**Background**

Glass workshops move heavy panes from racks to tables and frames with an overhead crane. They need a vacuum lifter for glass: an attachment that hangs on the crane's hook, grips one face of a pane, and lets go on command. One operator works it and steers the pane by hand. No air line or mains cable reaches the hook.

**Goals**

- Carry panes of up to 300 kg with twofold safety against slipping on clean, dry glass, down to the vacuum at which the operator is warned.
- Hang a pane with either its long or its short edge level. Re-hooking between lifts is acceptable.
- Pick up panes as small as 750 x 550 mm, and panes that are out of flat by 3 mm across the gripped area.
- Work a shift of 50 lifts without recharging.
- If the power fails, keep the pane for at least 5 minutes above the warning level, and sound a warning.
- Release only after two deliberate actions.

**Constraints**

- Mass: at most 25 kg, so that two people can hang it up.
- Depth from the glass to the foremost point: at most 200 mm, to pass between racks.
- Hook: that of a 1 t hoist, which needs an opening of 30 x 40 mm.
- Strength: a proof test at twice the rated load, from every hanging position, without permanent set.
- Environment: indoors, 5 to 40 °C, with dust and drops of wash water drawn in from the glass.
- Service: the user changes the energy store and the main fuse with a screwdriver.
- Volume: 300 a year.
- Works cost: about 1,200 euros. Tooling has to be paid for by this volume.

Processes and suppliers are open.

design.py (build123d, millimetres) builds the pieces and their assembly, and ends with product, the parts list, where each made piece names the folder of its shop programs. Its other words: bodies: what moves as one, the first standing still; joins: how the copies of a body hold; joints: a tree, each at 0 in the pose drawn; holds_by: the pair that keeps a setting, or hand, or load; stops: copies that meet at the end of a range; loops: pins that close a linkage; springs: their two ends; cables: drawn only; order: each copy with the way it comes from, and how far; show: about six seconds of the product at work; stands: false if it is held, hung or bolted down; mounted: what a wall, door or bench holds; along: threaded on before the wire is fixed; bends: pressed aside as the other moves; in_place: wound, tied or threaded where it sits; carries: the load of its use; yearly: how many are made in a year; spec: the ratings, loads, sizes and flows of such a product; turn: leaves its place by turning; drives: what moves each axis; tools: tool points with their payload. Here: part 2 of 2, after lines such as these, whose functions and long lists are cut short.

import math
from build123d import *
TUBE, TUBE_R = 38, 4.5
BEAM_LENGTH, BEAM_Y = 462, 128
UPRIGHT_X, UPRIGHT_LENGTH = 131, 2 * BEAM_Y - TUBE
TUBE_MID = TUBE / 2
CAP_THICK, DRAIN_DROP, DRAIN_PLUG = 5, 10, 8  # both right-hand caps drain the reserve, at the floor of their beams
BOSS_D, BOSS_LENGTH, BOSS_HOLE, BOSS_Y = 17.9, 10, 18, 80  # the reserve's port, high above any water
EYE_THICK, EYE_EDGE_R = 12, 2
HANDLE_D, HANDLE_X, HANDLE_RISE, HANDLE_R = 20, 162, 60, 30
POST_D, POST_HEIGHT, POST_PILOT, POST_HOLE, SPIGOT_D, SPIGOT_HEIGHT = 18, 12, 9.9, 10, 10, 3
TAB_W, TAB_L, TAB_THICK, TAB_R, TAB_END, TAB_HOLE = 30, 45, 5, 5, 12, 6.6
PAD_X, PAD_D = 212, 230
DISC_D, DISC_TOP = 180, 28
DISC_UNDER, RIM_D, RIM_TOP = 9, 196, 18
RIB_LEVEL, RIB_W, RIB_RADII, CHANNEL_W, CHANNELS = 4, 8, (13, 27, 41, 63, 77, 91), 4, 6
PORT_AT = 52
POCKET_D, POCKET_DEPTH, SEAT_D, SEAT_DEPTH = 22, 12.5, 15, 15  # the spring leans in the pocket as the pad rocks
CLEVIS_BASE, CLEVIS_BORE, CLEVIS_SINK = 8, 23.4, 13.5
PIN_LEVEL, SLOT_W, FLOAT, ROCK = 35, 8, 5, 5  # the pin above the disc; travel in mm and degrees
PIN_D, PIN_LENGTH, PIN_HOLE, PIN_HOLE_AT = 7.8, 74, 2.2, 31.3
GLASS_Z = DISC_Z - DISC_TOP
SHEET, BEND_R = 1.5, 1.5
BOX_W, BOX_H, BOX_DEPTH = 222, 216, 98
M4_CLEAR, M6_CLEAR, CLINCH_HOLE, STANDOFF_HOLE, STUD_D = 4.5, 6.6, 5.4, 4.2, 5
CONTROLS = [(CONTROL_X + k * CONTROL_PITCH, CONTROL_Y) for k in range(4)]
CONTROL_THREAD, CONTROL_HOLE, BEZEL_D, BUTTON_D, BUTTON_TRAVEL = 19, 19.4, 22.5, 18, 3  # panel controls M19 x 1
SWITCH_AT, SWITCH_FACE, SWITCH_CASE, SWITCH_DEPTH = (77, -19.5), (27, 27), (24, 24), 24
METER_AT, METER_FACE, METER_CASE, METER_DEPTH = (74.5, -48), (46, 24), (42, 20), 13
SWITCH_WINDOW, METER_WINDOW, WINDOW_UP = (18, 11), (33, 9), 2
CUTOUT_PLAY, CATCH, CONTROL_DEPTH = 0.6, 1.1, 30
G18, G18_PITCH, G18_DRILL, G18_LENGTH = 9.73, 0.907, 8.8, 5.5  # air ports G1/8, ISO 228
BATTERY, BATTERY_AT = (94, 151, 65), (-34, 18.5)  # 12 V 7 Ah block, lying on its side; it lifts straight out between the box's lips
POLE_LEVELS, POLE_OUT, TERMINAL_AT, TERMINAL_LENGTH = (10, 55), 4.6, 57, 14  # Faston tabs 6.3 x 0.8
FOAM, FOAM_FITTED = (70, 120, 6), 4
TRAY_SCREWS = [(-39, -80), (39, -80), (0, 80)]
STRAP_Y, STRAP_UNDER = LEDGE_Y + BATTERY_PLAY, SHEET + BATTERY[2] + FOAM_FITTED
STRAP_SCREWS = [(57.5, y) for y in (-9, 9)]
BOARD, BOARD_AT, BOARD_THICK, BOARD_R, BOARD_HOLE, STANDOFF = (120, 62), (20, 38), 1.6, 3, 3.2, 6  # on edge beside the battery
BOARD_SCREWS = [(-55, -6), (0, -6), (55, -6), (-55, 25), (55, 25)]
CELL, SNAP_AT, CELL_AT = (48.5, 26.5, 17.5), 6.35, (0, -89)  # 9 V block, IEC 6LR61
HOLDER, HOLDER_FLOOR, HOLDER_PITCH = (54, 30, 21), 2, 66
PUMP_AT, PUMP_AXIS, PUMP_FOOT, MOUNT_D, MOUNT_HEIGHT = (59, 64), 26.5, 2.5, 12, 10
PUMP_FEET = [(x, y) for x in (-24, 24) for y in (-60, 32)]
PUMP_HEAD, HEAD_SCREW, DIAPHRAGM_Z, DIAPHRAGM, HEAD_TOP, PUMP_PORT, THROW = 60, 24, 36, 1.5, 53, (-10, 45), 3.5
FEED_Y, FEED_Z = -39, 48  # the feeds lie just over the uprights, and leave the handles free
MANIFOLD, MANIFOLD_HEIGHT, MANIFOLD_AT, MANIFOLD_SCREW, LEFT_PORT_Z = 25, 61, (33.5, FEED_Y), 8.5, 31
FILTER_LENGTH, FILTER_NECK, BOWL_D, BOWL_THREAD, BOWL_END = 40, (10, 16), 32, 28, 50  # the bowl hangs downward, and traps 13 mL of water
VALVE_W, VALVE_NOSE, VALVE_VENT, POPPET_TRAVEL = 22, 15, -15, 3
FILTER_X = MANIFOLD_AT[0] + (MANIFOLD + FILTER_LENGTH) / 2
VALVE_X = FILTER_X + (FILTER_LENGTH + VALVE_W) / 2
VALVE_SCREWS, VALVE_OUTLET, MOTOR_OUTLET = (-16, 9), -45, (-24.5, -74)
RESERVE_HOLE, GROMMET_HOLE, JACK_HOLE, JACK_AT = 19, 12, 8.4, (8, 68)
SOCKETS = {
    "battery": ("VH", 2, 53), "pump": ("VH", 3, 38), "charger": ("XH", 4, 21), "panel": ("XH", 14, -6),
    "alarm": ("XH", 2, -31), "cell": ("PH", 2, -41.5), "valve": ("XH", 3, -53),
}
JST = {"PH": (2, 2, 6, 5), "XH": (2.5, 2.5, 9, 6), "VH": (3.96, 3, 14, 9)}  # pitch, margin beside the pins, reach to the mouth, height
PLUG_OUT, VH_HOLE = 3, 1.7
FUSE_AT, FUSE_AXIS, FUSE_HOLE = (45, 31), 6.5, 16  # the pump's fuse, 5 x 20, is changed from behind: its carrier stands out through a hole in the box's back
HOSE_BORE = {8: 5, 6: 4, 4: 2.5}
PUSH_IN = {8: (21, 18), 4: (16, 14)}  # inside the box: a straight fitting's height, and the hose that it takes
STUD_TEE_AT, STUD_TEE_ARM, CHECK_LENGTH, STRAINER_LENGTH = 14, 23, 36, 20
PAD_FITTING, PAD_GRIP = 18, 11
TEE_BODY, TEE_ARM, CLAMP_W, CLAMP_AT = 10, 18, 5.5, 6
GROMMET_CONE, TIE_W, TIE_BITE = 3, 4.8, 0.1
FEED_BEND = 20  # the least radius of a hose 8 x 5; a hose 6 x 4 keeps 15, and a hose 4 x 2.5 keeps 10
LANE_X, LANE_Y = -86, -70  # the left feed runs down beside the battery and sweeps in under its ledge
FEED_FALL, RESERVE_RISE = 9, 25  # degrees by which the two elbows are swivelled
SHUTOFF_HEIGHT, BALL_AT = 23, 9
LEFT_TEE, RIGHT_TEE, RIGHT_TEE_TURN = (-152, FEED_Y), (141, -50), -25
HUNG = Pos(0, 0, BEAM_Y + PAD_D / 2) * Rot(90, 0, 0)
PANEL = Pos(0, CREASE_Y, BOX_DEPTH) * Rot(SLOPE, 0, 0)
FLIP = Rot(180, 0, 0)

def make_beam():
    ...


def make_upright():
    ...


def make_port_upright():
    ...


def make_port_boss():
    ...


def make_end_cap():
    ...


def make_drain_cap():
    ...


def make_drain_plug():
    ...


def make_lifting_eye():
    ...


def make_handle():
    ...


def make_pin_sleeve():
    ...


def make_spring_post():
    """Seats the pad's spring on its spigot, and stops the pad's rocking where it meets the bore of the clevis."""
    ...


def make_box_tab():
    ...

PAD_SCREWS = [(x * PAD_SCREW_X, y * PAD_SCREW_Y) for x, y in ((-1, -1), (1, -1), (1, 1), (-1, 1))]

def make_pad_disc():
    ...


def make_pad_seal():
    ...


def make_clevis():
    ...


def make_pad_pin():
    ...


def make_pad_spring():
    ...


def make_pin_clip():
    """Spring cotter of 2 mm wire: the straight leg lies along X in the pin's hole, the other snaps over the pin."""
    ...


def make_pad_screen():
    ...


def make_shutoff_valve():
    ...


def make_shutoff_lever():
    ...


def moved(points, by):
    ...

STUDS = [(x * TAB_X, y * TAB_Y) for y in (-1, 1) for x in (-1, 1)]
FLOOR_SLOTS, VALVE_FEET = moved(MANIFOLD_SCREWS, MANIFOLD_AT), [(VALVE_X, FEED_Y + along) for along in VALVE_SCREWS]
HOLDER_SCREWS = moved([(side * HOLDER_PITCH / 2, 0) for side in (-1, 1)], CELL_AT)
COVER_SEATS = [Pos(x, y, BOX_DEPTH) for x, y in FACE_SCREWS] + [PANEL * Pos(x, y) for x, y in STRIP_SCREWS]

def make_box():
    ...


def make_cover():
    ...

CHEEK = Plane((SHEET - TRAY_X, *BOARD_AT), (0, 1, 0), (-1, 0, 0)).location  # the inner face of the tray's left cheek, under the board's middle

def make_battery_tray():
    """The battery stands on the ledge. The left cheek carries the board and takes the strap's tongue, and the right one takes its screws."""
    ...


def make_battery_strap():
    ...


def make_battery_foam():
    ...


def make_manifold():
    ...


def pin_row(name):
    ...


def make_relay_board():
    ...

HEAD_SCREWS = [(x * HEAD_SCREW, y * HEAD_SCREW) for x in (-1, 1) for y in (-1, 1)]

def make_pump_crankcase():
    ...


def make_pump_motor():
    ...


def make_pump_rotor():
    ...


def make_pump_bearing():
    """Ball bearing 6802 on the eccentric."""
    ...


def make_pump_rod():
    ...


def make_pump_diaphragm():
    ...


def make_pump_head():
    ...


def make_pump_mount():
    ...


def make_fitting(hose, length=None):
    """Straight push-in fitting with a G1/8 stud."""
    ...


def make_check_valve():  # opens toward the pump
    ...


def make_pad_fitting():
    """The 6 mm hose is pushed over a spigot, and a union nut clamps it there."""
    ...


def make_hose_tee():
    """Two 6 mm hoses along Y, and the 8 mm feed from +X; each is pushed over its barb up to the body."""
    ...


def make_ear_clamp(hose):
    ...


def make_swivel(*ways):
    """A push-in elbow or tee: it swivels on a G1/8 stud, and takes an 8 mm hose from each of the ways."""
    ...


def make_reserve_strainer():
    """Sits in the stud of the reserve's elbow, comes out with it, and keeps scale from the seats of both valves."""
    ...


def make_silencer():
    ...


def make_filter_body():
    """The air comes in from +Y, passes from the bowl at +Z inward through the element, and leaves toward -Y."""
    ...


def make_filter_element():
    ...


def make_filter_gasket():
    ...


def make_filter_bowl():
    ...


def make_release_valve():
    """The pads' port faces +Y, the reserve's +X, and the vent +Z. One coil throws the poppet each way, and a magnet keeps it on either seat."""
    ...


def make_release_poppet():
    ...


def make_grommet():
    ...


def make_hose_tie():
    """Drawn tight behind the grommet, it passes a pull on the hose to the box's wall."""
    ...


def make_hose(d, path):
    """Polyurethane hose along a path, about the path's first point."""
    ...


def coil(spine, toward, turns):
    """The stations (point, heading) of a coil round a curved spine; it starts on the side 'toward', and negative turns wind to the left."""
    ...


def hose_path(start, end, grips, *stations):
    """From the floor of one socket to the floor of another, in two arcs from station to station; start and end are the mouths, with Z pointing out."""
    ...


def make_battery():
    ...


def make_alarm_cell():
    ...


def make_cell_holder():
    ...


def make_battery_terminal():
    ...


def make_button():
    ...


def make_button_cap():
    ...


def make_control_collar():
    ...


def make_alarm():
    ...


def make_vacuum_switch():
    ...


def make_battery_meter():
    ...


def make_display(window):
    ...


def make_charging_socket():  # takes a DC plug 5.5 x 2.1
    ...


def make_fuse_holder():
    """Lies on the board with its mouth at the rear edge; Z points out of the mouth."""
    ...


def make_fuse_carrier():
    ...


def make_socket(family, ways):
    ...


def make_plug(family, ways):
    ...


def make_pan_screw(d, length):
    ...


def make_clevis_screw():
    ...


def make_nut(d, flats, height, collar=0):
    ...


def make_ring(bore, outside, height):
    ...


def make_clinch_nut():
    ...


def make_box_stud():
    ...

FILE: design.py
# ---------------------------------------------------------------- places

EAST, WEST, NORTH, SOUTH = Rot(0, 90, 0), Rot(0, -90, 0), Rot(-90, 0, 0), Rot(90, 0, 0)  # each turns Z that way


def inward(y):
    """Turns +Y toward the middle of the lifter."""
    return Rot(0, 0, 180 if y > 0 else 0)


# pads: upper left, upper right, lower left, lower right
PADS = [Pos(x * PAD_X, y * BEAM_Y, GLASS_Z) * inward(y) for y in (1, -1) for x in (-1, 1)]
PIVOTS = [pad * Pos(0, 0, DISC_TOP + PIN_LEVEL) for pad in PADS]
PINS = [pivot * NORTH for pivot in PIVOTS]
CLIPS = [pivot * end * Pos(0, 0, PIN_HOLE_AT) for pivot in PIVOTS for end in (NORTH, SOUTH * Rot(0, 0, 180))]
SHUTOFFS = [pad * Pos(0, PORT_AT, DISC_TOP) for pad in PADS]
PAD_FITTINGS = [place * Pos(0, 0, SHUTOFF_HEIGHT) for place in SHUTOFFS]
BEAM_ENDS = [Pos(0, y * BEAM_Y, TUBE_MID) * way * Pos(0, 0, BEAM_LENGTH / 2) for way in (WEST, EAST) for y in (1, -1)]
TEES = [Pos(*LEFT_TEE, FEED_Z), Pos(*RIGHT_TEE, FEED_Z) * Rot(0, 0, RIGHT_TEE_TURN) * Rot(0, 180, 0)]
COIL_BARBS = [tee * way for way in (NORTH, SOUTH) for tee in TEES]
GROMMETS = [Pos(-BOX_W / 2, FEED_Y, FEED_Z) * WEST, Pos(BOX_W / 2, FEED_Y, FEED_Z) * EAST]
BAY = Pos(*BATTERY_AT, SHEET)
TERMINALS = [BAY * Pos(BATTERY[0] / 2 + POLE_OUT, TERMINAL_AT, SHEET + z) for z in POLE_LEVELS]
STRAP = BAY * Pos(0, 0, STRAP_UNDER)
DECK = BAY * CHEEK * Pos(0, 0, STANDOFF)
FUSE = DECK * Pos(*FUSE_AT, BOARD_THICK + FUSE_AXIS) * NORTH
CELL_BAY = Pos(*CELL_AT, SHEET)
PUMP = Pos(*PUMP_AT, SHEET + MOUNT_HEIGHT + PUMP_AXIS)
PUMP_INLET = PUMP * Pos(PUMP_PORT[0], -PUMP_HEAD / 2, PUMP_PORT[1]) * SOUTH
PUMP_OUTLET = PUMP * Pos(PUMP_PORT[0], PUMP_HEAD / 2, PUMP_PORT[1]) * NORTH
RIGHT_PORT = Pos(*MANIFOLD_AT, FEED_Z) * EAST * Pos(0, 0, MANIFOLD / 2)
LEFT_PORT = Pos(*MANIFOLD_AT, LEFT_PORT_Z) * SOUTH * Pos(0, 0, MANIFOLD / 2) * Rot(0, 0, 180 + FEED_FALL)
SENSE_PORT = Pos(*MANIFOLD_AT, SHEET + MANIFOLD_HEIGHT)
FILTER = Pos(FILTER_X, FEED_Y, TUBE_MID) * SOUTH * Rot(0, 0, 90)
VALVE = Pos(VALVE_X, FEED_Y, TUBE_MID) * Rot(0, 0, 90)
RUN_TEE = VALVE * Pos(VALVE_NOSE, 0, 0) * EAST
RESERVE_PORT = Pos(UPRIGHT_X - TUBE_MID, BOSS_Y, TUBE_MID) * WEST * Rot(0, 0, RESERVE_RISE - 90)
JACK = Pos(BOX_W / 2, *JACK_AT) * EAST
GRIP, RELEASE, POWER, ALARM = (PANEL * Pos(*at) for at in CONTROLS)
SWITCH, METER = PANEL * Pos(*SWITCH_AT), PANEL * Pos(*METER_AT)
SIDE_MOUTH, END_MOUTH = Pos(STUD_TEE_ARM, 0, STUD_TEE_AT) * EAST, Pos(0, 0, STUD_TEE_AT + STUD_TEE_ARM)


def socket_place(name):
    return DECK * Pos(*pin_row(name), BOARD_THICK)


def coiled_path(k):
    """The coiled hose from pad k to its tee."""
    through = [
        [*coil(((-195, 86, 43), (-178, 60, 44), (-171, 33, 30)), (-1.2, 0.3, 0), -7.25), ((-148, 14, 46), (0.2, -1, 0.1))],
        [((199, 53, 37), (-0.4, -0.9, -1)), *coil(((220, 49, 31), (219, 20, 43), (191, 13, 60)), (-0.1, -0.1, -0.7), 5.65), ((167, 15, 45), (-0.4, -1, 0))],
        [((-193, -87, 40), (1, -0.9, -0.6)), *coil(((-186, -72, 12), (-183, -59, 36), (-173, -66, 57)), (0.2, -0.5, -0.3), 4.05)],
        [((195, -89, 40), (-1.2, -1.2, -0.7)), *coil(((191, -81, 18), (177, -70, 24), (165, -63, 37)), (0, -0.6, 0.1), -4.7)],
    ][k]
    return hose_path(PAD_FITTINGS[k] * Pos(0, 0, PAD_FITTING), COIL_BARBS[k] * Pos(0, 0, TEE_ARM), (PAD_GRIP, TEE_ARM - TEE_BODY / 2), *through)


def feed_path(k):
    """From the manifold to the left or the right tee."""
    length, grip = PUSH_IN[8]
    if k == 0:
        start = (LEFT_PORT * SIDE_MOUTH * Pos(0, 0, -grip)).position
        low = start.Z - (start.X - LANE_X) * math.tan(math.radians(FEED_FALL))
        knees = [(LEFT_PORT * SIDE_MOUTH * Pos(0, 0, grip)).position, (LANE_X, LANE_Y, low), (LANE_X, FEED_Y, FEED_Z)]
    else:
        start = (RIGHT_PORT * Pos(0, 0, length - grip)).position
        knees = [(RIGHT_TEE[0] + (FEED_Y - RIGHT_TEE[1]) / math.tan(math.radians(RIGHT_TEE_TURN)), FEED_Y, FEED_Z)]
    corners, edges = [*map(Vector, knees), (TEES[k] * Pos(TEE_BODY / 2, 0, 0)).position], []
    for knee, beyond in zip(corners, corners[1:]):
        u, v = (knee - start).normalized(), (beyond - knee).normalized()
        leg = FEED_BEND * math.tan(math.acos(u.dot(v)) / 2)
        edges += [Edge.make_line(start, knee - u * leg), Edge.make_tangent_arc(knee - u * leg, u, knee + v * leg)]
        start = knee + v * leg
    return Wire([*edges, Edge.make_line(start, corners[-1])])


GRIPS = {hose: (grip, grip) for hose, (length, grip) in PUSH_IN.items()}
HOSES = {
    "Upper left hose": (6, coiled_path(0)), "Upper right hose": (6, coiled_path(1)),
    "Lower left hose": (6, coiled_path(2)), "Lower right hose": (6, coiled_path(3)),
    "Left feed hose": (8, feed_path(0)), "Right feed hose": (8, feed_path(1)),
    "Reserve hose": (8, hose_path(RUN_TEE * END_MOUTH, RESERVE_PORT * SIDE_MOUTH, GRIPS[8])),
    "Pump hose": (8, hose_path(PUMP_INLET * Pos(0, 0, CHECK_LENGTH), RUN_TEE * Rot(0, 0, 180) * SIDE_MOUTH, GRIPS[8], ((70, -24, 80), (1, 0, -0.25)))),
    "Sensing hose": (4, hose_path(SENSE_PORT * Pos(0, 0, PUSH_IN[4][0]), SWITCH * Pos(0, 0, -SWITCH_DEPTH - 4) * FLIP, GRIPS[4],  # with a loop, so that the cover lifts off
                                  ((45, -39, 91), (1, 0, 0)), ((84, -39, 86), (1, -0.1, -0.3)), ((99, -56, 66), (0, -0.8, -0.8)), ((78, -82, 42), (-1, -0.1, -0.2)),
                                  ((58, -66, 40), (0, 1, 0)), ((70, -50, 45), (0.9, 0.2, 0.6)))),
}


def left_tie_place():
    """The left feed begins to bend at its grommet, and the tie sits square on that bend."""
    bend = feed_path(0).order_edges()[-2]
    middle = 1 - TIE_W / 2 / bend.length
    return Plane(bend @ middle, (0, 0, 1), -(bend % middle)).location * Pos(0, 0, -TIE_W / 2)


def hung(piece, *places):
    return [HUNG * place * piece for place in places]


def laid(name):
    d, path = HOSES[name]
    return HUNG * Pos(path @ 0) * make_hose(d, path)


if __name__ == "__main__":
    button, button_cap, m4_screw, clinch_nut = make_button(), make_button_cap(), make_pan_screw(4, 6), make_clinch_nut()
    assembly = Compound(children=[
        *hung(make_beam(), *[Pos(0, y * BEAM_Y, TUBE_MID) * inward(y) for y in (1, -1)]),  # Beam
        HUNG * Pos(-UPRIGHT_X, 0, TUBE_MID) * make_upright(),  # Upright-1
        HUNG * Pos(UPRIGHT_X, 0, TUBE_MID) * make_port_upright(),  # Port upright-1
        HUNG * RESERVE_PORT * make_port_boss(),  # Port boss-1
        *hung(make_end_cap(), *BEAM_ENDS[:2]),  # End cap
        *hung(make_drain_cap(), *BEAM_ENDS[2:]),  # Drain cap
        *hung(make_drain_plug(), *[end * Pos(0, -DRAIN_DROP, CAP_THICK) for end in BEAM_ENDS[2:]]),  # Drain plug
        *hung(make_lifting_eye(), Pos(0, BEAM_Y + TUBE_MID, TUBE_MID - EYE_THICK / 2), Pos(-UPRIGHT_X - TUBE_MID, 0, TUBE_MID - EYE_THICK / 2) * Rot(0, 0, 90)),  # Lifting eye
        *hung(make_handle(), *[Pos(x * HANDLE_X, 0, TUBE) for x in (-1, 1)]),  # Handle
        *hung(make_pin_sleeve(), *PINS),  # Pin sleeve
        *hung(make_spring_post(), *[pivot * Pos(0, 0, -TUBE_MID) * FLIP for pivot in PIVOTS]),  # Spring post
        *hung(make_box_tab(), *[Pos(x, y, -TAB_THICK) * inward(y) for x, y in STUDS]),  # Box tab
        *hung(make_pad_disc(), *PADS),  # Pad disc
        *hung(make_pad_seal(), *PADS),  # Pad seal
        *hung(make_pad_screen(), *[pad * Pos(0, PORT_AT, DISC_UNDER) for pad in PADS]),  # Pad screen
        *hung(make_clevis(), *[pad * Pos(0, 0, DISC_TOP) for pad in PADS]),  # Clevis
        *hung(make_clevis_screw(), *[pad * Pos(x, y, DISC_TOP + CLEVIS_BASE) for pad in PADS for x, y in PAD_SCREWS]),  # Clevis screw
        *hung(make_pad_spring(), *[pad * Pos(0, 0, DISC_TOP - SEAT_DEPTH) for pad in PADS]),  # Pad spring
        *hung(make_pad_pin(), *PINS),  # Pad pin
        *hung(make_ring(8.4, 16, 1.6), *[clip * Pos(0, 0, -1) * FLIP for clip in CLIPS]),  # Pin washer
        *hung(make_pin_clip(), *CLIPS),  # Pin clip
        *hung(make_shutoff_valve(), *SHUTOFFS),  # Shutoff valve
        *hung(make_shutoff_lever(), *[place * Pos(0, 0, BALL_AT) for place in SHUTOFFS]),  # Shutoff lever
        *hung(make_pad_fitting(), *PAD_FITTINGS),  # Pad fitting
        laid("Upper left hose"),  # Upper left hose-1
        laid("Upper right hose"),  # Upper right hose-1
        laid("Lower left hose"),  # Lower left hose-1
        laid("Lower right hose"),  # Lower right hose-1
        laid("Left feed hose"),  # Left feed hose-1
        laid("Right feed hose"),  # Right feed hose-1
        laid("Reserve hose"),  # Reserve hose-1
        laid("Pump hose"),  # Pump hose-1
        laid("Sensing hose"),  # Sensing hose-1
        *hung(make_hose_tee(), *TEES),  # Hose tee
        *hung(make_ear_clamp(6), *[barb * Pos(0, 0, CLAMP_AT) * Rot(0, 0, turn) for barb, turn in zip(COIL_BARBS, (-90, 90, 90, -90))]),  # Coil clamp
        *hung(make_ear_clamp(8), *[tee * EAST * Pos(0, 0, CLAMP_AT) * Rot(0, 0, turn) for tee, turn in zip(TEES, (180, 0))]),  # Feed clamp
        *hung(make_grommet(), *GROMMETS),  # Grommet
        *hung(make_hose_tie(), left_tie_place(), GROMMETS[1] * Pos(0, 0, -SHEET - GROMMET_CONE) * FLIP),  # Hose tie
        HUNG * make_box(),  # Box-1
        *hung(make_box_stud(), *[Pos(x, y, SHEET) * FLIP for x, y in STUDS]),  # Box stud
        *hung(make_ring(5.3, 10, 1), *[Pos(x, y, -TAB_THICK) * FLIP for x, y in STUDS]),  # Box washer
        *hung(make_nut(5, 8, 4.7, 1.5), *[Pos(x, y, -TAB_THICK - 1) * FLIP for x, y in STUDS]),  # Box nut
        HUNG * Pos(0, 0, BOX_DEPTH) * make_cover(),  # Cover-1
        *hung(m4_screw, *COVER_SEATS),  # Cover screw
        *hung(clinch_nut, *[seat * Pos(0, 0, -2 * SHEET) * FLIP for seat in COVER_SEATS]),  # Cover nut
        HUNG * BAY * make_battery_tray(),  # Battery tray-1
        *hung(clinch_nut, *[BAY * Pos(x, y, SHEET) for x, y in TRAY_SCREWS]),  # Tray nut
        *hung(m4_screw, *[Pos(x, y) * FLIP for x, y in moved(TRAY_SCREWS, BATTERY_AT)]),  # Tray screw
        HUNG * BAY * Pos(0, 0, SHEET) * make_battery(),  # Battery-1
        *hung(make_battery_terminal(), *TERMINALS),  # Battery terminal
        HUNG * STRAP * make_battery_strap(),  # Battery strap-1
        HUNG * STRAP * Pos(0, 0, -FOAM[2]) * make_battery_foam(),  # Battery foam-1
        *hung(clinch_nut, *[STRAP * Pos(x, y, -SHEET) * FLIP for x, y in STRAP_SCREWS]),  # Strap nut
        *hung(m4_screw, *[STRAP * Pos(x, y, SHEET) for x, y in STRAP_SCREWS]),  # Strap screw
        HUNG * CELL_BAY * make_cell_holder(),  # Cell holder-1
        HUNG * CELL_BAY * Pos(0, 0, HOLDER_FLOOR) * make_alarm_cell(),  # Alarm cell-1
        *hung(clinch_nut, *[Pos(x, y) * FLIP for x, y in HOLDER_SCREWS]),  # Holder nut
        *hung(m4_screw, *[Pos(x, y, SHEET + HOLDER_FLOOR) for x, y in HOLDER_SCREWS]),  # Holder screw
        *hung(make_ring(3, STANDOFF_HOLE, STANDOFF), *[DECK * Pos(x, y, -STANDOFF) for x, y in BOARD_SCREWS]),  # Standoff
        HUNG * DECK * make_relay_board(),  # Relay board-1
        HUNG * FUSE * make_fuse_holder(),  # Fuse holder-1
        HUNG * FUSE * make_fuse_carrier(),  # Fuse carrier-1
        *hung(make_pan_screw(3, 6), *[DECK * Pos(x, y, BOARD_THICK) for x, y in BOARD_SCREWS]),  # Board screw
        HUNG * socket_place("battery") * make_socket(*SOCKETS["battery"][:2]),  # Socket VH2-1
        HUNG * socket_place("pump") * make_socket(*SOCKETS["pump"][:2]),  # Socket VH3-1
        HUNG * socket_place("charger") * make_socket(*SOCKETS["charger"][:2]),  # Socket XH4-1
        HUNG * socket_place("panel") * make_socket(*SOCKETS["panel"][:2]),  # Socket XH14-1
        HUNG * socket_place("alarm") * make_socket(*SOCKETS["alarm"][:2]),  # Socket XH2-1
        HUNG * socket_place("cell") * make_socket(*SOCKETS["cell"][:2]),  # Socket PH2-1
        HUNG * socket_place("valve") * make_socket(*SOCKETS["valve"][:2]),  # Socket XH3-1
        HUNG * socket_place("battery") * make_plug(*SOCKETS["battery"][:2]),  # Plug VH2-1
        HUNG * socket_place("pump") * make_plug(*SOCKETS["pump"][:2]),  # Plug VH3-1
        HUNG * socket_place("charger") * make_plug(*SOCKETS["charger"][:2]),  # Plug XH4-1
        HUNG * socket_place("panel") * make_plug(*SOCKETS["panel"][:2]),  # Plug XH14-1
        HUNG * socket_place("alarm") * make_plug(*SOCKETS["alarm"][:2]),  # Plug XH2-1
        HUNG * socket_place("cell") * make_plug(*SOCKETS["cell"][:2]),  # Plug PH2-1
        HUNG * socket_place("valve") * make_plug(*SOCKETS["valve"][:2]),  # Plug XH3-1
        HUNG * PUMP * make_pump_crankcase(),  # Pump crankcase-1
        HUNG * PUMP * make_pump_motor(),  # Pump motor-1
        HUNG * PUMP * make_pump_rotor(),  # Pump rotor-1
        HUNG * PUMP * Pos(THROW, 0, 0) * make_pump_bearing(),  # Pump bearing-1
        HUNG * PUMP * make_pump_rod(),  # Pump rod-1
        HUNG * PUMP * Pos(0, 0, DIAPHRAGM_Z) * make_pump_diaphragm(),  # Pump diaphragm-1
        HUNG * PUMP * make_pump_head(),  # Pump head-1
        *hung(make_pan_screw(3, 25), *[PUMP * Pos(x, y, HEAD_TOP) for x, y in HEAD_SCREWS]),  # Head screw
        *hung(make_pump_mount(), *[Pos(x, y, SHEET) for x, y in moved(PUMP_FEET, PUMP_AT)]),  # Pump mount
        *hung(make_nut(4, 7, 3.2, 1.8), *[PUMP * Pos(x, y, PUMP_FOOT - PUMP_AXIS) for x, y in PUMP_FEET]),  # Mount nut
        *hung(m4_screw, *[Pos(x, y) * FLIP for x, y in moved(PUMP_FEET, PUMP_AT)]),  # Mount screw
        HUNG * PUMP_INLET * make_check_valve(),  # Check valve-1
        *hung(make_silencer(), PUMP_OUTLET, VALVE * Pos(VALVE_VENT, 0, 12)),  # Silencer
        HUNG * Pos(*MANIFOLD_AT, SHEET) * make_manifold(),  # Manifold-1
        HUNG * RIGHT_PORT * make_fitting(8),  # Feed fitting-1
        *hung(make_swivel((1, 0, 0)), LEFT_PORT, RESERVE_PORT),  # Elbow
        HUNG * RESERVE_PORT * Pos(0, 0, -G18_LENGTH) * make_reserve_strainer(),  # Reserve strainer-1
        HUNG * SENSE_PORT * make_fitting(4),  # Sensing fitting-1
        HUNG * FILTER * make_filter_body(),  # Filter body-1
        HUNG * FILTER * make_filter_element(),  # Filter element-1
        HUNG * FILTER * make_filter_gasket(),  # Filter gasket-1
        HUNG * FILTER * make_filter_bowl(),  # Filter bowl-1
        HUNG * VALVE * make_release_valve(),  # Release valve-1
        HUNG * VALVE * make_release_poppet(),  # Release poppet-1
        HUNG * RUN_TEE * make_swivel((0, 0, 1), (-1, 0, 0)),  # Reserve tee-1
        *hung(make_pan_screw(4, 8), *[Pos(x, y) * FLIP for x, y in FLOOR_SLOTS + VALVE_FEET]),  # Valve screw
        HUNG * JACK * make_charging_socket(),  # Charging socket-1
        HUNG * JACK * Pos(0, 0, -SHEET) * FLIP * make_nut(8, 13, 4),  # Socket nut-1
        HUNG * GRIP * button,  # Grip button-1
        HUNG * GRIP * button_cap,  # Grip cap-1
        HUNG * RELEASE * button,  # Release button-1
        HUNG * RELEASE * button_cap,  # Release cap-1
        HUNG * POWER * button,  # Power button-1
        HUNG * POWER * button_cap,  # Power cap-1
        HUNG * ALARM * make_alarm(),  # Alarm-1
        *hung(make_control_collar(), GRIP, RELEASE, POWER, ALARM),  # Control collar
        *hung(make_nut(CONTROL_THREAD, 22, 3), *[place * Pos(0, 0, -SHEET) * FLIP * Rot(0, 0, 30) for place in (GRIP, RELEASE, POWER, ALARM)]),  # Control nut
        HUNG * SWITCH * make_vacuum_switch(),  # Vacuum switch-1
        HUNG * SWITCH * make_display(SWITCH_WINDOW),  # Switch display-1
        HUNG * METER * make_battery_meter(),  # Battery meter-1
        HUNG * METER * make_display(METER_WINDOW),  # Meter display-1
    ])


# ---------------------------------------------------------------- product


def point(place, *at):
    return [round(v, 3) for v in (HUNG * place * Pos(*at or (0, 0, 0))).position]


def way(place, *along):
    """A direction of a place, by default its Z, as the lifter hangs."""
    return [round(v, 6) for v in (HUNG * place * Pos(*along or (0, 0, 1))).position - (HUNG * place).position]


def copies(name, last, first=1):
    return [f"{name}-{k}" for k in range(first, last + 1)]


def put(names, side, travel=40):
    return {"put": [names] if isinstance(names, str) else names, "from": side, "travel": travel}


def made(name, material, finish, **more):
    return {name: {"folder": name.lower().replace(" ", "_"), "material": material, "finish": finish, **more}}


def unit(title, material, finish, grams, *threads, **more):
    return {"bought": title, "material": material, "finish": finish, "grams": grams, **({"threads": list(threads)} if threads else {}), **more}


def thread(male, start, end, d=G18, pitch=G18_PITCH):
    return {"male": male, "d": d, "pitch": pitch, "from": list(start), "to": list(end)}


FRONT, BACK, UP, DOWN, LEFT, RIGHT = [0, -1, 0], [0, 1, 0], [0, 0, 1], [0, 0, -1], [-1, 0, 0], [1, 0, 0]
OUT, IN = way(PANEL), way(PANEL * FLIP)
YELLOW, ORANGE, GREEN = "#ecb60c paint", "#ee3a1c plastic", "#0c7a4a plastic"
STEEL, ALUMINIUM, BRASS = "mild steel S235", "aluminium 6061-T6", "brass CW617N"
STUD = thread(True, (0, 0, 0), (0, 0, -G18_LENGTH))
BARREL = thread(True, (0, 0, 0), (0, 0, -14), CONTROL_THREAD, 1)
PUMP_UNIT = "diaphragm vacuum pump with motor 12 V 4 A, 30 L/min, -85 kPa"
VALVE_UNIT = "3/2 bistable double-solenoid vacuum valve G1/8, 12 V 5 W"
FILTER_UNIT = "vacuum filter and water trap G1/8 with 40 um element"
SHUTOFF_UNIT = "miniature ball valve G1/8 male-female with PTFE seats"
SWITCH_UNIT = "digital vacuum switch 12 V 0.5 W, 0 to -100 kPa, two NPN outputs"
METER_UNIT = "charge meter 12 V 0.1 W with LCD"
BUTTONS = {
    "Grip": (GRIP, "latching push button switch 19 mm, one make and one break contact, 24 V 3 A", GREEN),
    "Release": (RELEASE, "momentary push button switch 19 mm, 24 V 3 A", "#e23c1c plastic"),
    "Power": (POWER, "latching on-off push button switch 19 mm, 24 V 3 A", GREEN),
}
COILED, FEEDS = list(HOSES)[:4], list(HOSES)[4:6]
FOUR = range(1, 5)
PLUGS = {name: f"{family}{ways}-1" for name, (family, ways, x) in SOCKETS.items()}


def plug_end(name, pins=0):
    """Where a cable leaves its plug, so many pins from the middle."""
    pitch, margin, reach, height = JST[SOCKETS[name][0]]
    return socket_place(name) * Pos(pins * pitch, -reach - PLUG_OUT, height / 2) * SOUTH


def cable(d, colour, start, end, *stations):
    """From a plug to a terminal, both with Z pointing out along the cable, through stations (point, heading)."""
    between = [["frame", point(Pos(), *at), way(Pos(), *Vector(heading).normalized())] for at, heading in stations]
    return {"d": d, "finish": f"{colour} plastic", "through": [["frame", point(start), way(start)], *between, ["frame", point(end), way(end * FLIP)]]}


def lane(x, z, start, drop):
    """The stations of a cable that runs down beside the board from y = start, and turns toward the box's back at y = drop."""
    return [((x, start, z), (0, -1, 0)), ((x, drop + 14, z), (0, -1, 0)), ((x, drop, 66), (0, 0, -1))]


def across(y, z, *xs):
    """The stations of a cable that runs to the right, above or below the battery."""
    return [((x, y, z), (1, 0, 0)) for x in xs]


CONTROL_BACK, TERMINAL_BACK = Pos(0, 0, -CONTROL_DEPTH) * FLIP, Pos(0, -TERMINAL_LENGTH / 2, 0) * SOUTH

product = {
    "name": "Four-cup glass vacuum lifter, 300 kg",
    "yearly": 300,
    "pieces": {
        **made("Beam", STEEL, YELLOW), **made("Upright", STEEL, YELLOW), **made("Port upright", STEEL, YELLOW),
        **made("End cap", STEEL, YELLOW), **made("Drain cap", STEEL, YELLOW), **made("Lifting eye", "structural steel S355", YELLOW), **made("Handle", STEEL, YELLOW),
        **made("Pin sleeve", STEEL, YELLOW), **made("Spring post", STEEL, YELLOW), **made("Port boss", STEEL, YELLOW), **made("Box tab", STEEL, YELLOW),
        **made("Pad disc", ALUMINIUM, "aluminium"), **made("Pad seal", "rubber NBR", "black rubber"), **made("Clevis", ALUMINIUM, "aluminium"),
        **made("Pad pin", "alloy steel 42CrMo4", "zinc steel"), **made("Pad spring", "stainless steel 304", "stainless steel"),
        **made("Box", "steel DC01", YELLOW), **made("Cover", "steel DC01", YELLOW), **made("Battery strap", "steel DC01", "zinc steel"),
        **made("Battery tray", "steel DC01", "zinc steel"), **made("Battery foam", "foam", "black foam"), **made("Manifold", ALUMINIUM, "aluminium"), **made("Relay board", "FR4", "green plastic"),
        "Pad screen": unit("port screen 13 x 2", "stainless steel 304", "stainless steel", 1),
        "Pin clip": unit("spring cotter (R-clip) 2 mm for an 8 mm pin", "spring steel", "blackened steel", 2, flexible=True),
        "Shutoff valve": unit(SHUTOFF_UNIT, BRASS, "nickel", 30, STUD, thread(False, (0, 0, SHUTOFF_HEIGHT), (0, 0, SHUTOFF_HEIGHT - 7))),
        "Shutoff lever": unit(SHUTOFF_UNIT, "PA6-GF30", "black plastic", 6),
        "Pad fitting": unit("push-on fitting G1/8 with union nut, for hose 6 x 4", BRASS, "nickel", 13, STUD),
        "Feed fitting": unit("push-in fitting G1/8 x 8", BRASS, "nickel", 16, STUD),
        "Sensing fitting": unit("push-in fitting G1/8 x 4", BRASS, "nickel", 10, STUD),
        "Hose tee": unit("barbed tee 4-5-4", BRASS, "nickel", 9),
        "Coil clamp": unit("single-ear hose clamp 5.8 to 7", "stainless steel 304", "stainless steel", 1),
        "Feed clamp": unit("single-ear hose clamp 7.8 to 9.5", "stainless steel 304", "stainless steel", 1),
        "Elbow": unit("push-in swivel elbow G1/8 x 8", BRASS, "nickel", 24, STUD),
        "Reserve strainer": unit("sintered strainer 8 x 20, 40 um, with 6 mm spigot", "sintered bronze", "bronze", 4),
        "Drain plug": unit("socket pipe plug G1/8", BRASS, "nickel", 4, thread(True, (0, 0, 0), (0, 0, -DRAIN_PLUG))),
        "Reserve tee": unit("push-in run tee G1/8 x 8", BRASS, "nickel", 30, STUD),
        "Check valve": unit("check valve G1/8 x 8 push-in", BRASS, "brass", 25, STUD),
        "Silencer": unit("sintered silencer G1/8", "sintered bronze", "bronze", 6, STUD),
        "Grommet": unit("grommet 8 x 12 x 1.5", "rubber EPDM", "black rubber", 1),
        "Hose tie": unit("cable tie 4.8", "PA6", "black plastic", 0.5),
        **{name: unit(f"polyurethane {'recoil ' * (name in COILED)}hose {d} x {HOSE_BORE[d]}, {path.length:.0f} long", "TPU", ORANGE,
                      math.ceil(path.length * (d**2 - HOSE_BORE[d] ** 2) / 1060), flexible=True) for name, (d, path) in HOSES.items()},
        "Filter body": unit(FILTER_UNIT, ALUMINIUM, "aluminium", 45, *[thread(True, (0, y * FILTER_LENGTH / 2, 0), (0, y * (FILTER_LENGTH / 2 + G18_LENGTH), 0)) for y in (-1, 1)],
                            thread(True, (0, 0, FILTER_NECK[0]), (0, 0, FILTER_NECK[1]), BOWL_THREAD, 1)),
        "Filter element": unit(FILTER_UNIT, "sintered bronze", "bronze", 3),
        "Filter gasket": unit(FILTER_UNIT, "rubber NBR", "black rubber", 0.1),
        "Filter bowl": unit(FILTER_UNIT, "PC", "clear", 11, thread(False, (0, 0, FILTER_NECK[0] + 0.5), (0, 0, FILTER_NECK[1] + 0.8), BOWL_THREAD, 1)),
        "Release valve": unit(VALVE_UNIT, ALUMINIUM, "black paint", 160, thread(False, (VALVE_NOSE, 0, 0), (VALVE_NOSE - 7, 0, 0)),
                              thread(False, (0, VALVE_W / 2, 0), (0, VALVE_W / 2 - 6.2, 0)), thread(False, (VALVE_VENT, 0, 12), (VALVE_VENT, 0, 5.8)),
                              *[thread(False, (x, 0, SHEET - TUBE_MID), (x, 0, SHEET - TUBE_MID + 8), 4, 0.7) for x in VALVE_SCREWS]),
        "Release poppet": unit(VALVE_UNIT, "stainless steel 430", "stainless steel", 12),
        "Pump crankcase": unit(PUMP_UNIT, "aluminium A380", "aluminium", 190, *[thread(False, (x, y, DIAPHRAGM_Z), (x, y, DIAPHRAGM_Z - 10), 3, 0.5) for x, y in HEAD_SCREWS]),
        "Pump motor": unit(PUMP_UNIT, "steel DC01", "black paint", 330),
        "Pump rotor": unit(PUMP_UNIT, "steel C45", "steel", 190),
        "Pump bearing": unit(PUMP_UNIT, "bearing steel 100Cr6", "steel", 7),
        "Pump rod": unit(PUMP_UNIT, "aluminium A380", "aluminium", 10),
        "Pump diaphragm": unit(PUMP_UNIT, "rubber EPDM", "black rubber", 4),
        "Pump head": unit(PUMP_UNIT, "aluminium A380", "aluminium", 110,
                          *[thread(False, (PUMP_PORT[0], y * PUMP_HEAD / 2, PUMP_PORT[1]), (PUMP_PORT[0], y * (PUMP_HEAD / 2 - 7), PUMP_PORT[1])) for y in (-1, 1)]),
        "Pump mount": unit("vibration mount 12 x 10, M4 male-female", "rubber NR", "black rubber", 5,
                           thread(True, (0, 0, MOUNT_HEIGHT), (0, 0, MOUNT_HEIGHT + 9), 4, 0.7), thread(False, (0, 0, 0), (0, 0, 5.5), 4, 0.7)),
        "Battery": unit("sealed lead-acid battery 12 V 7 Ah, 151 x 65 x 94", "ABS", "dark grey plastic", 2300),
        "Alarm cell": unit("alkaline cell 9 V, 6LR61", "steel DC01", "black paint", 46),
        "Cell holder": unit("holder for a 9 V block, with leads", "ABS", "black plastic", 12),
        "Fuse holder": unit("board fuse holder 5 x 20, lying, 6.3 A", "PA6-GF30", "black plastic", 4),
        "Fuse carrier": unit("fuse carrier with screwdriver slot, and fuse 5 x 20, 5 A slow", "PA6-GF30", "black plastic", 3),
        "Battery terminal": unit("insulated Faston receptacle 6.3", "PA6", "blue plastic", 1),
        **{f"{name} button": unit(title, "stainless steel 304", "stainless steel", 28, BARREL) for name, (_, title, _) in BUTTONS.items()},
        **{f"{name} cap": unit(title, "PC", colour, 2) for name, (_, title, colour) in BUTTONS.items()},
        "Alarm": unit("flashing buzzer 19 mm, 12 V 0.3 W, working from 6 V", "PC", "#6e1c14 plastic", 16, BARREL),
        "Control collar": unit("panel collar for 19 mm controls", "PA6", "#30140e plastic", 0.3),
        "Control nut": unit("panel nut M19 x 1", BRASS, "nickel", 3, thread(False, (0, 0, 0), (0, 0, 3), CONTROL_THREAD, 1)),
        "Vacuum switch": unit(SWITCH_UNIT, "ABS", "#e4dcc8 plastic", 30),

        "Switch display": unit(SWITCH_UNIT, "PC", "#7a2410 plastic", 0.2),
        "Battery meter": unit(METER_UNIT, "ABS", "#2a2c2a plastic", 18),
        "Meter display": unit(METER_UNIT, "PC", "#22c074 plastic", 0.3),
        **{f"Socket {family}{ways}": unit(f"JST {family} header, {ways} ways, side entry", "PA6", "white plastic", 0.5) for family, ways, *_ in SOCKETS.values()},
        **{f"Plug {family}{ways}": unit(f"JST {family} crimp plug, {ways} ways", "PA6", "white plastic", 0.5) for family, ways, *_ in SOCKETS.values()},
        "Charging socket": {"bought": "JACK 5.5x2.1"}, "Socket nut": {"bought": "ISO4035 M8x1"},
        "Clevis screw": {"bought": "ISO10642 M6x20", "finish": "zinc steel"}, "Pin washer": {"bought": "ISO7089 M8"},
        "Box stud": {"bought": "STUD M5x15"}, "Box washer": {"bought": "ISO7089 M5"}, "Box nut": {"bought": "ISO7040 M5"},
        "Cover screw": {"bought": "ISO7045 M4x6"}, "Cover nut": {"bought": "CLINCH M4"},
        "Strap screw": {"bought": "ISO7045 M4x6"}, "Strap nut": {"bought": "CLINCH M4"}, "Valve screw": {"bought": "ISO7045 M4x8"},
        "Tray screw": {"bought": "ISO7045 M4x6"}, "Tray nut": {"bought": "CLINCH M4"}, "Holder screw": {"bought": "ISO7045 M4x6"}, "Holder nut": {"bought": "CLINCH M4"},
        "Standoff": {"bought": "STANDOFF M3x6"}, "Board screw": {"bought": "ISO7045 M3x6"},
        "Head screw": {"bought": "ISO7045 M3x25"},  # these come fitted in the pump
        "Mount nut": {"bought": "ISO10511 M4"}, "Mount screw": {"bought": "ISO7045 M4x6"},
    },
    "bodies": {
        "frame": ["Beam-1"],
        **{f"pad {k}": [f"{name}-{k}" for name in ("Pad disc", "Pad seal", "Pad screen", "Clevis", "Shutoff valve", "Pad fitting")] + copies("Clevis screw", 4 * k, 4 * k - 3) for k in FOUR},
        **{f"lever {k}": [f"Shutoff lever-{k}"] for k in FOUR},
        **{f"{name.lower()} cap": [f"{name} cap-1"] for name in BUTTONS},
        "pump rotor": ["Pump rotor-1"], "pump rod": ["Pump rod-1", "Pump bearing-1"], "poppet": ["Release poppet-1"],
    },
    "joins": [
        # all G1/8 threads take anaerobic sealant, and the clevis, mount, tray, valve and board screws medium threadlocker
        # MIG welds, airtight all round the tubes: dressed flush at caps, sleeves and boss, elsewhere 3 mm fillets, drawn without beads
        *[[f"Beam-{k}", other, "weld"] for k in (1, 2) for other in ("Upright-1", "Port upright-1", "Handle-1", "Handle-2")],
        *[[f"{name}-{k}", f"Beam-{(k + 1) // 2}", "weld"] for name in ("Pin sleeve", "Spring post") for k in FOUR],
        *[[f"{name}-{k}", f"Beam-{k}", "weld"] for name in ("End cap", "Drain cap") for k in (1, 2)],
        *[[f"Box tab-{k}", f"Beam-{2 if k < 3 else 1}", "weld"] for k in FOUR],
        ["Lifting eye-1", "Beam-1", "weld"], ["Lifting eye-2", "Upright-1", "weld"], ["Port boss-1", "Port upright-1", "weld"],
        *[[f"Pad seal-{k}", f"Pad disc-{k}", "overmould"] for k in FOUR],
        *[[f"Pad screen-{k}", f"Pad seal-{k}", "press"] for k in FOUR],
        *[[f"Pin clip-{k}", f"Pad pin-{(k + 1) // 2}", "snap"] for k in range(1, len(CLIPS) + 1)],
        # self-clinching parts: the sheet flows into their undercut and knurl
        *[[copy, "Box-1", "press"] for copy in copies("Box stud", 4) + copies("Cover nut", 11) + copies("Holder nut", 2)],
        *[[copy, "Battery tray-1", "press"] for copy in copies("Tray nut", 3) + copies("Strap nut", 2) + copies("Standoff", 5)],
        ["Reserve strainer-1", "Elbow-2", "press"],
        ["Battery foam-1", "Battery strap-1", "glue"],  # self-adhesive
        *[[copy, "Battery-1", "press"] for copy in copies("Battery terminal", 2)], ["Alarm cell-1", "Cell holder-1", "press"],  # spring contacts that pull off by hand
        *[[copy, "Box-1", "snap"] for copy in copies("Grommet", 2)],
        ["Hose tie-1", "Left feed hose-1", "clamp"], ["Hose tie-2", "Right feed hose-1", "clamp"],
        ["Vacuum switch-1", "Cover-1", "snap"], ["Battery meter-1", "Cover-1", "snap"],
        *[[f"Socket {plug}", "Relay board-1", "solder"] for plug in PLUGS.values()],
        ["Fuse holder-1", "Relay board-1", "solder"], ["Fuse carrier-1", "Fuse holder-1", "press"],  # spring contacts and a bayonet, turned with a screwdriver
        *[[f"Plug {plug}", f"Socket {plug}", "press"] for plug in PLUGS.values()],  # keyed plugs with a friction lock
        # outside the box no hose comes off without a tool: each is pushed over a barb, and an ear clamp is pinched shut on it
        *[join for k, name in enumerate(COILED) for join in ([f"{name}-1", f"Hose tee-{k % 2 + 1}", "press"], [f"Coil clamp-{k + 1}", f"{name}-1", "crimp"])],
        *[join for k, name in enumerate(FEEDS, 1) for join in ([f"{name}-1", f"Hose tee-{k}", "press"], [f"Feed clamp-{k}", f"{name}-1", "crimp"])],
        # inside the box each push-in fitting grips its hose by a toothed collet, and seals it by an O-ring
        *[[f"{name} hose-1", end, "press"] for name, *ends in (
            ("Left feed", "Elbow-1"), ("Right feed", "Feed fitting-1"), ("Reserve", "Elbow-2", "Reserve tee-1"),
            ("Pump", "Check valve-1", "Reserve tee-1"), ("Sensing", "Sensing fitting-1", "Vacuum switch-1")) for end in ends],
    ],
    "joints": [
        *[{"name": f"mount {k}", "type": "turn-slide", "on": "frame", "moves": f"pad {k}", "at": point(PIVOTS[k - 1]), "axis": FRONT, "about": UP,
           "range": {"slide": [0, FLOAT], "turn": [-ROCK, ROCK]}, "holds_by": "load"} for k in FOUR],  # the spring holds the pad out until the glass presses it in
        *[{"name": f"shutoff {k}", "type": "hinge", "on": f"pad {k}", "moves": f"lever {k}", "at": point(SHUTOFFS[k - 1], 0, 0, BALL_AT),
           "axis": DOWN if k % 2 else UP, "range": [0, 90], "holds_by": [f"Shutoff valve-{k}", f"Shutoff lever-{k}"]} for k in FOUR],
        *[{"name": name.lower(), "type": "slide", "on": "frame", "moves": f"{name.lower()} cap", "at": point(place), "axis": IN, "range": [0, BUTTON_TRAVEL]}
          for name, (place, *_) in BUTTONS.items()],  # return springs, and the latches of grip and power, are inside the switches
        {"name": "pump", "type": "hinge", "on": "frame", "moves": "pump rotor", "at": point(PUMP), "axis": UP},
        {"name": "eccentric", "type": "hinge", "on": "pump rotor", "moves": "pump rod", "at": point(PUMP, THROW, 0, 0), "axis": UP},
        {"name": "vent", "type": "slide", "on": "frame", "moves": "poppet", "at": point(VALVE), "axis": way(VALVE, 1, 0, 0), "range": [0, POPPET_TRAVEL]},
    ],
    "stops": [
        *[{"joint": f"mount {k}.slide", "at": at, "between": [f"Clevis-{k}", f"Pad pin-{k}"]} for k in FOUR for at in (0, FLOAT)],
        *[{"joint": f"mount {k}.turn", "at": at, "between": [f"Clevis-{k}", f"Spring post-{k}"]} for k in FOUR for at in (-ROCK, ROCK)],
    ],
    "loops": [{"between": ["frame", "pump rod"], "type": "slot", "at": point(PUMP, 0, 0, DIAPHRAGM_Z + DIAPHRAGM / 2), "axis": UP, "along": FRONT}],
    "springs": [{"copy": f"Pad spring-{k}", "from": [f"pad {k}", point(PADS[k - 1], 0, 0, DISC_TOP - SEAT_DEPTH)],
                 "to": ["frame", point(PIVOTS[k - 1], 0, 0, -TUBE_MID - POST_HEIGHT)]} for k in FOUR],
    # the diaphragm is screwed to the rod, and each coil is gripped in its pad's fitting: they go with what moves
    "bends": [["Pump diaphragm-1", "Pump rod-1"], *[[f"{name}-1", f"Pad fitting-{k + 1}"] for k, name in enumerate(COILED)]],
    # Rails: BAT, 12 V from the 7 Ah battery, feeds two fuses side by side.
    #   FUSED, behind F1 (5 A, slow), feeds only the pump, and takes the charger's 14.7 V 1 A through D2.
    #   CONTROL, behind F2 (1.1 A, resetting), gives 12 V 0.6 A for controls, displays and valve, and feeds ON through the power button.
    #   WARN, 25 mA, feeds the alarm from CONTROL or, if that fails, from the 9 V cell.
    # Pump motor, 4 A running and 18 A for the moment of starting: 16 A relay K1, fed through the latched grip button and switched by
    #   output 1 of the vacuum switch (on at -73 kPa, off at -78). Stalled, it draws 18 A cold and 13 A hot, and F1 opens within seconds.
    # Release valve, 0.4 A a coil: CONTROL feeds the vent coil through the unlatched grip button and the release button; ON feeds the grip coil
    #   through the latched grip button and K3 while the vacuum is weak. Without current it stays as it is: gripping, or pads vented and reserve shut.
    # Latching relay K2 goes with the valve. From grip until release it bridges the power button and arms the alarm.
    # Alarm: output 2 of the vacuum switch holds relay K3 in while the vacuum is -68 kPa or deeper. K3 drops and sounds the alarm on weak
    #   vacuum, or when battery, F2, switch or panel plug fail. At -68 kPa the four pads pull 10.5 kN; with a friction of 0.7 on clean,
    #   dry glass that hangs 18 degrees off upright, they hold 2.1 times 300 kg.
    # There is no stop button: unlatching the grip button stops the pump, and the pane stays held.
    # The cover's cables hang in loops, so that it lifts 120 mm; with two plugs and the sensing hose out, it comes right off.
    "cables": [
        cable(2.6, "red", plug_end("battery", -0.5), TERMINALS[1] * TERMINAL_BACK,  # battery plus, 1.25 mm2
              *across(99, 88, -76), *across(99, 40, 10), ((24, 84, 39), (0, -1, 0)), ((24, 66, 39), (0, -1, 0)), ((21, 56, 48), (-0.3, 0, 1))),
        cable(2.6, "black", plug_end("battery", 0.5), TERMINALS[0] * TERMINAL_BACK,  # battery minus, 1.25 mm2
              *across(101, 86, -80), *across(99, 32, 10), ((24, 84, 32), (0, -1, 0)), ((24, 66, 32), (0, -1, 0)), ((21, 56, 23), (-0.3, 0, -1))),
        cable(4.5, "black", plug_end("pump"), PUMP * Pos(*MOTOR_OUTLET, 5),  # pump, 2 x 1.25 mm2
              ((-89, 93, 91), (0.4, 1, 0)), *across(103, 90, -72), *across(101, 52, 10), ((28, 84, 52), (0, -1, 0)), ((32, 6, 59), (0.2, -1, 0))),
        cable(3, "black", plug_end("charger"), JACK * Pos(0, 0, -13) * FLIP,  # charging socket, 2 x 0.33 mm2
              ((-101, 74, 88), (0, 1, 0)), ((-101, 92, 83), (0, 1, 0)), *across(103.5, 83, -88), *across(103.5, 45, 10, 80), ((100, 82, 50), (0, -1, 0)),
              ((88, 34, 56), (-0.4, -1, 0.3)), ((85, 19, 64), (0, -1, 0.4))),
        cable(2.6, "grey", plug_end("panel", -6), RELEASE * CONTROL_BACK,  # release button, 2 x 0.25 mm2
              *lane(-101, 86, 2, -60), *across(-67, 33, -82, -64)),
        cable(3.4, "grey", plug_end("panel", -3), GRIP * CONTROL_BACK,  # grip button, 4 x 0.25 mm2
              *lane(-107, 89, 0, -63), ((-107, -68, 36), (0, 0, -1)), ((-104, -55, 23), (0.4, 1, 0)), ((-98, -45, 33), (0.2, 0, 1)), ((-91, -54, 44), (0.6, -1, 0.1))),
        cable(2.6, "grey", plug_end("panel", 0), POWER * CONTROL_BACK,  # power button, 2 x 0.25 mm2
              *lane(-96, 87, 20, -59), *across(-71, 32, -76, -46), *across(-70, 36, -27)),
        cable(2.6, "grey", plug_end("panel", 2), METER * Pos(-METER_CASE[0] / 2, -2, -10) * WEST,  # battery meter, 2 x 0.25 mm2
              *lane(-95, 90, 20, -65), *across(-85, 32, -72), *across(-90, 32, 24), ((40, -92, 50), (0, 0, 1))),
        cable(3.4, "grey", plug_end("panel", 5), SWITCH * Pos(-8, 7, -SWITCH_DEPTH) * FLIP,  # vacuum switch, 4 x 0.25 mm2
              *lane(-88, 87, 31, -60), *across(-81, 33, -60, -20), *across(-80, 37, 24), ((46, -66, 52), (0.3, 0.7, 0.6)), ((56, -50, 58), (1, 0.4, 0.2))),
        cable(2.6, "grey", plug_end("alarm"), ALARM * CONTROL_BACK,  # alarm, 2 x 0.25 mm2
              *lane(-93, 86, -6, -61), *across(-75, 32, -76, -12), *across(-71, 39, 10)),
        cable(1.3, "red", plug_end("cell", -0.5), CELL_BAY * Pos(-HOLDER[0] / 2, -SNAP_AT, 14) * WEST,  # alarm cell plus, 0.2 mm2
              *lane(-102, 83, -28, -55), ((-101, -61, 34), (0, -0.5, -1)), *across(-95, 15.5, -72)),
        cable(1.3, "black", plug_end("cell", 0.5), CELL_BAY * Pos(-HOLDER[0] / 2, SNAP_AT, 14) * WEST,  # alarm cell minus, 0.2 mm2
              *lane(-104, 82, -22, -57), ((-99, -62, 34), (0, -0.4, -1)), *across(-83, 15.5, -72)),
        cable(3, "black", plug_end("valve"), VALVE * Pos(VALVE_OUTLET, 0, 15),  # release valve, 3 x 0.25 mm2
              *lane(-92, 83, -24, -55), ((-97, -61, 40), (0, -0.5, -1)), *across(-103, 27, -60, 20), *across(-103, 42, 70), ((91, -94, 47), (0.6, 0.8, 0))),
    ],
    "drives": [
        {"joint": "pump", "by": ["Pump motor-1", "Pump rotor-1"], "rated": 0.09, "peak": 0.45, "speed": 21600},
        {"joint": "vent", "by": ["Release valve-1", "Release poppet-1"], "rated": 12, "peak": 15, "speed": 100},
    ],
    "tools": [{"on": f"Pad seal-{k}", "at": point(PADS[k - 1], 0, 0, RIB_LEVEL), "payload_kg": 75} for k in FOUR],
    "order": [
        {"put": ["Beam-2"]},
        # the boss is welded into the loose upright and tapped there, and the chips are blown out of the open tube
        {"group": "port", "steps": [{"put": ["Port upright-1"]}, put("Port boss-1", LEFT)]}, put("@port", UP), put("Upright-1", UP), put("Beam-1", UP),
        put(copies("Pin sleeve", 2), UP, 50), put(copies("Pin sleeve", 4, 3), DOWN, 50), put(copies("Spring post", 4), BACK),
        put(copies("Drain cap", 2), RIGHT), put(copies("End cap", 2), LEFT),  # the drains are tapped and blown out before the end caps close the beams
        put("Lifting eye-1", UP), put("Lifting eye-2", LEFT), put(copies("Box tab", 4), BACK), put(copies("Handle", 2), FRONT),
        # the welded frame is leak tested at -80 kPa and coated; then it is flooded with rust-proofing wax through its drains, and emptied
        put(copies("Drain plug", 2), RIGHT),
        {"group": "box", "steps": [
            {"put": ["Box-1"]}, put(copies("Holder nut", 2), BACK),
            *[{"put": [f"Box stud-{k}"], "path": [[0, -20, 0], [0, 0, -y / 4], [0, -100, 0]]} for k, (x, y) in enumerate(STUDS, 1)],
            *[{"put": [f"Cover nut-{k}"], "path": [way(seat, 0, 0, -3), [-seat.position.X / 4, 0, -seat.position.Y / 4], [0, -60, 0]]} for k, seat in enumerate(COVER_SEATS, 1)],
            put("Grommet-1", LEFT, 10), put("Grommet-2", RIGHT, 10), put("Charging socket-1", RIGHT), put("Socket nut-1", LEFT, 20)]},
        put("@box", FRONT, 140), put(copies("Box washer", 4), BACK), put(copies("Box nut", 4), BACK),
        {"group": "strainer", "steps": [{"put": ["Elbow-2"]}, put("Reserve strainer-1", RIGHT)]}, put("@strainer", LEFT),
        {"group": "board", "steps": [{"put": ["Relay board-1"]}, put([f"Socket {plug}" for plug in PLUGS.values()], LEFT), put("Fuse holder-1", LEFT)]},
        {"group": "tray", "steps": [
            {"put": ["Battery tray-1"]}, put(copies("Tray nut", 3), FRONT, 90), put(copies("Strap nut", 2), BACK, 80), put(copies("Standoff", 5), RIGHT),
            put("@board", LEFT), put(copies("Board screw", 5), LEFT)]},
        {"put": ["@tray"], "path": [[10, 0, -12], [0, -130, 0]]}, put(copies("Tray screw", 3), BACK),
        put("Fuse carrier-1", BACK),  # through the hole in the box's back, as when the fuse is changed
        {"group": "pump", "steps": [
            {"put": [f"Pump {name}-1" for name in ("crankcase", "motor", "rotor", "bearing", "rod", "diaphragm", "head")]}, put(copies("Head screw", 4), FRONT),
            put(copies("Pump mount", 4), BACK), put("Check valve-1", DOWN), put("Silencer-1", UP),
            *[{"put": [f"Mount nut-{k}"], "path": [[0, -7, 0], [x, 0, 0]]} for k, (x, y) in enumerate(PUMP_FEET, 1)]]},
        {"put": ["@pump"], "path": [[2, 0, -9], [0, -130, 0]]}, put(copies("Mount screw", 4), BACK),
        {"group": "valves", "steps": [
            {"put": ["Manifold-1"]}, put(["Filter body-1", "Filter element-1", "Filter gasket-1", "Filter bowl-1"], RIGHT), put(["Release valve-1", "Release poppet-1"], RIGHT),
            put("Feed fitting-1", RIGHT), put("Elbow-1", DOWN), put("Sensing fitting-1", FRONT), put("Silencer-2", FRONT), put("Reserve tee-1", UP)]},
        {"put": ["@valves"], "path": [[0, -10, 0], [-8, 0, 0], [0, -20, 0], [-3, 0, 0], [0, -100, 0]]}, put(copies("Valve screw", 4), BACK),
        # hoses that are "threaded" are bent by hand and pushed into their fittings
        {"put": ["Reserve hose-1"], "in_place": "threaded"}, {"put": ["Pump hose-1"], "in_place": "threaded"},
        *[{"put": [f"{name}-1"], "in_place": "threaded"} for name in FEEDS], {"put": copies("Hose tie", 2), "in_place": "tied"},
        *[put(f"{name}-{k}", way(tee, -1, 0, 0), 110) for k, tee in enumerate(TEES, 1) for name in ("Feed clamp", "Hose tee")],
        put("Cell holder-1", FRONT, 110), put(copies("Holder screw", 2), FRONT, 110), put("Alarm cell-1", FRONT, 110),
        # to change the battery: cover off, the strap's two screws out from the front, the strap unhooked; board and hoses stay
        {"group": "battery", "steps": [{"put": ["Battery-1"]}, put(copies("Battery terminal", 2), DOWN, 10)]}, put("@battery", FRONT, 130),
        {"group": "strap", "steps": [{"put": ["Battery strap-1"]}, put("Battery foam-1", BACK)]},
        {"put": ["@strap"], "path": [[5, 0, 0], [0, -14, 0], [0, 0, -4], [0, -60, 0]]}, put(copies("Strap screw", 2), FRONT),
        {"group": "cover", "steps": [
            {"put": ["Cover-1"]}, put(copies("Control collar", 4), OUT), *[put([f"{name} button-1", f"{name} cap-1"], OUT) for name in BUTTONS], put("Alarm-1", OUT),
            put(copies("Control nut", 4), IN), put(["Vacuum switch-1", "Switch display-1"], OUT), put(["Battery meter-1", "Meter display-1"], OUT)]},
        {"put": ["Sensing hose-1"], "in_place": "threaded"},  # its second end is pushed in while the cover is held open
        *[{"put": [f"Plug {plug}"], "path": [[0, -12, 0], [4, 0, -2], [0, -40, 0]]} for plug in reversed(PLUGS.values())],
        put("@cover", OUT, 60),
        put(copies("Cover screw", 7), FRONT), put(copies("Cover screw", 11, 8), OUT),
        *[step for k in FOUR for step in (
            {"group": f"pad {k}", "steps": [
                {"put": [f"Pad disc-{k}"]}, {"put": [f"Pad seal-{k}"], "in_place": "poured"},  # pressed and cured on the disc in its mould
                put(f"Pad screen-{k}", BACK), put(f"Clevis-{k}", FRONT),
                put(copies("Clevis screw", 4 * k, 4 * k - 3), FRONT, 70), put([f"Shutoff valve-{k}", f"Shutoff lever-{k}"], FRONT), put(f"Pad fitting-{k}", FRONT)]},
            put(f"Pad spring-{k}", BACK), put(f"@pad {k}", BACK, 70), put(f"Pad pin-{k}", way(PINS[k - 1] * FLIP), 80))],
        *[step for k, clip in enumerate(CLIPS, 1) for step in (
            {"put": [f"Pin washer-{k}"], "path": [way(clip, 0, 0, 10), [0, -60, 0]]}, {"put": [f"Pin clip-{k}"], "path": [way(clip, -20, 0, 0), [0, -60, 0]]})],
        *[{"put": [f"{name}-1"], "in_place": "threaded"} for name in COILED],
        *[{"put": [f"Coil clamp-{k}"], "along": f"{name}-1"} for k, name in enumerate(COILED, 1)],  # each is slid up to its tee, and pinched
    ],
    "show": [
        {"move": {"power": BUTTON_TRAVEL}, "seconds": 0.3},
        {"move": {"release": BUTTON_TRAVEL, "vent": POPPET_TRAVEL}, "seconds": 0.2},
        {"move": {"release": 0, **{f"mount {k}.turn": ROCK for k in FOUR}}, "seconds": 0.5},
        {"move": {f"mount {k}.turn": -ROCK for k in FOUR}, "seconds": 0.8},
        {"move": {f"mount {k}.turn": 0 for k in FOUR}, "seconds": 0.4},
        {"move": {f"mount {k}.slide": FLOAT for k in FOUR}, "seconds": 0.6},
        {"move": {"grip": BUTTON_TRAVEL, "vent": 0}, "seconds": 0.3},
        {"move": {"pump": 1800}, "seconds": 1.5, "steady": True},
        {"move": {"grip": 0}, "seconds": 0.3},
        {"move": {"release": BUTTON_TRAVEL, "vent": POPPET_TRAVEL}, "seconds": 0.3},
        {"move": {"release": 0}, "seconds": 0.2},
        {"move": {f"mount {k}.slide": 0 for k in FOUR}, "seconds": 0.6},
        {"move": {f"shutoff {k}": 90 for k in FOUR}, "seconds": 0.5},
    ],
    "carries": [{"on": copies("Pad disc", 4), "newtons": 2943}],  # the pane hangs on the rubber by friction, and the rubber on the discs
    "stands": False,
    "mounted": ["Lifting eye-1"],  # it swings freely on a crane's hook, by either eye
    "spec": {
        "size": [654, 152, 486],
        "grams": 22000,
        "volts": 12, "watts": 50,
        "flows": [{"of": "air", "bar": -0.78, "in": point(SHUTOFFS[k - 1], 0, 0, -8), "out": point(RESERVE_PORT, 0, 0, -2),
                   "open": {f"shutoff {k}": 0, "vent": 0}, "shut": {"vent": POPPET_TRAVEL}, "bore": 1.5} for k in FOUR],
    },
}
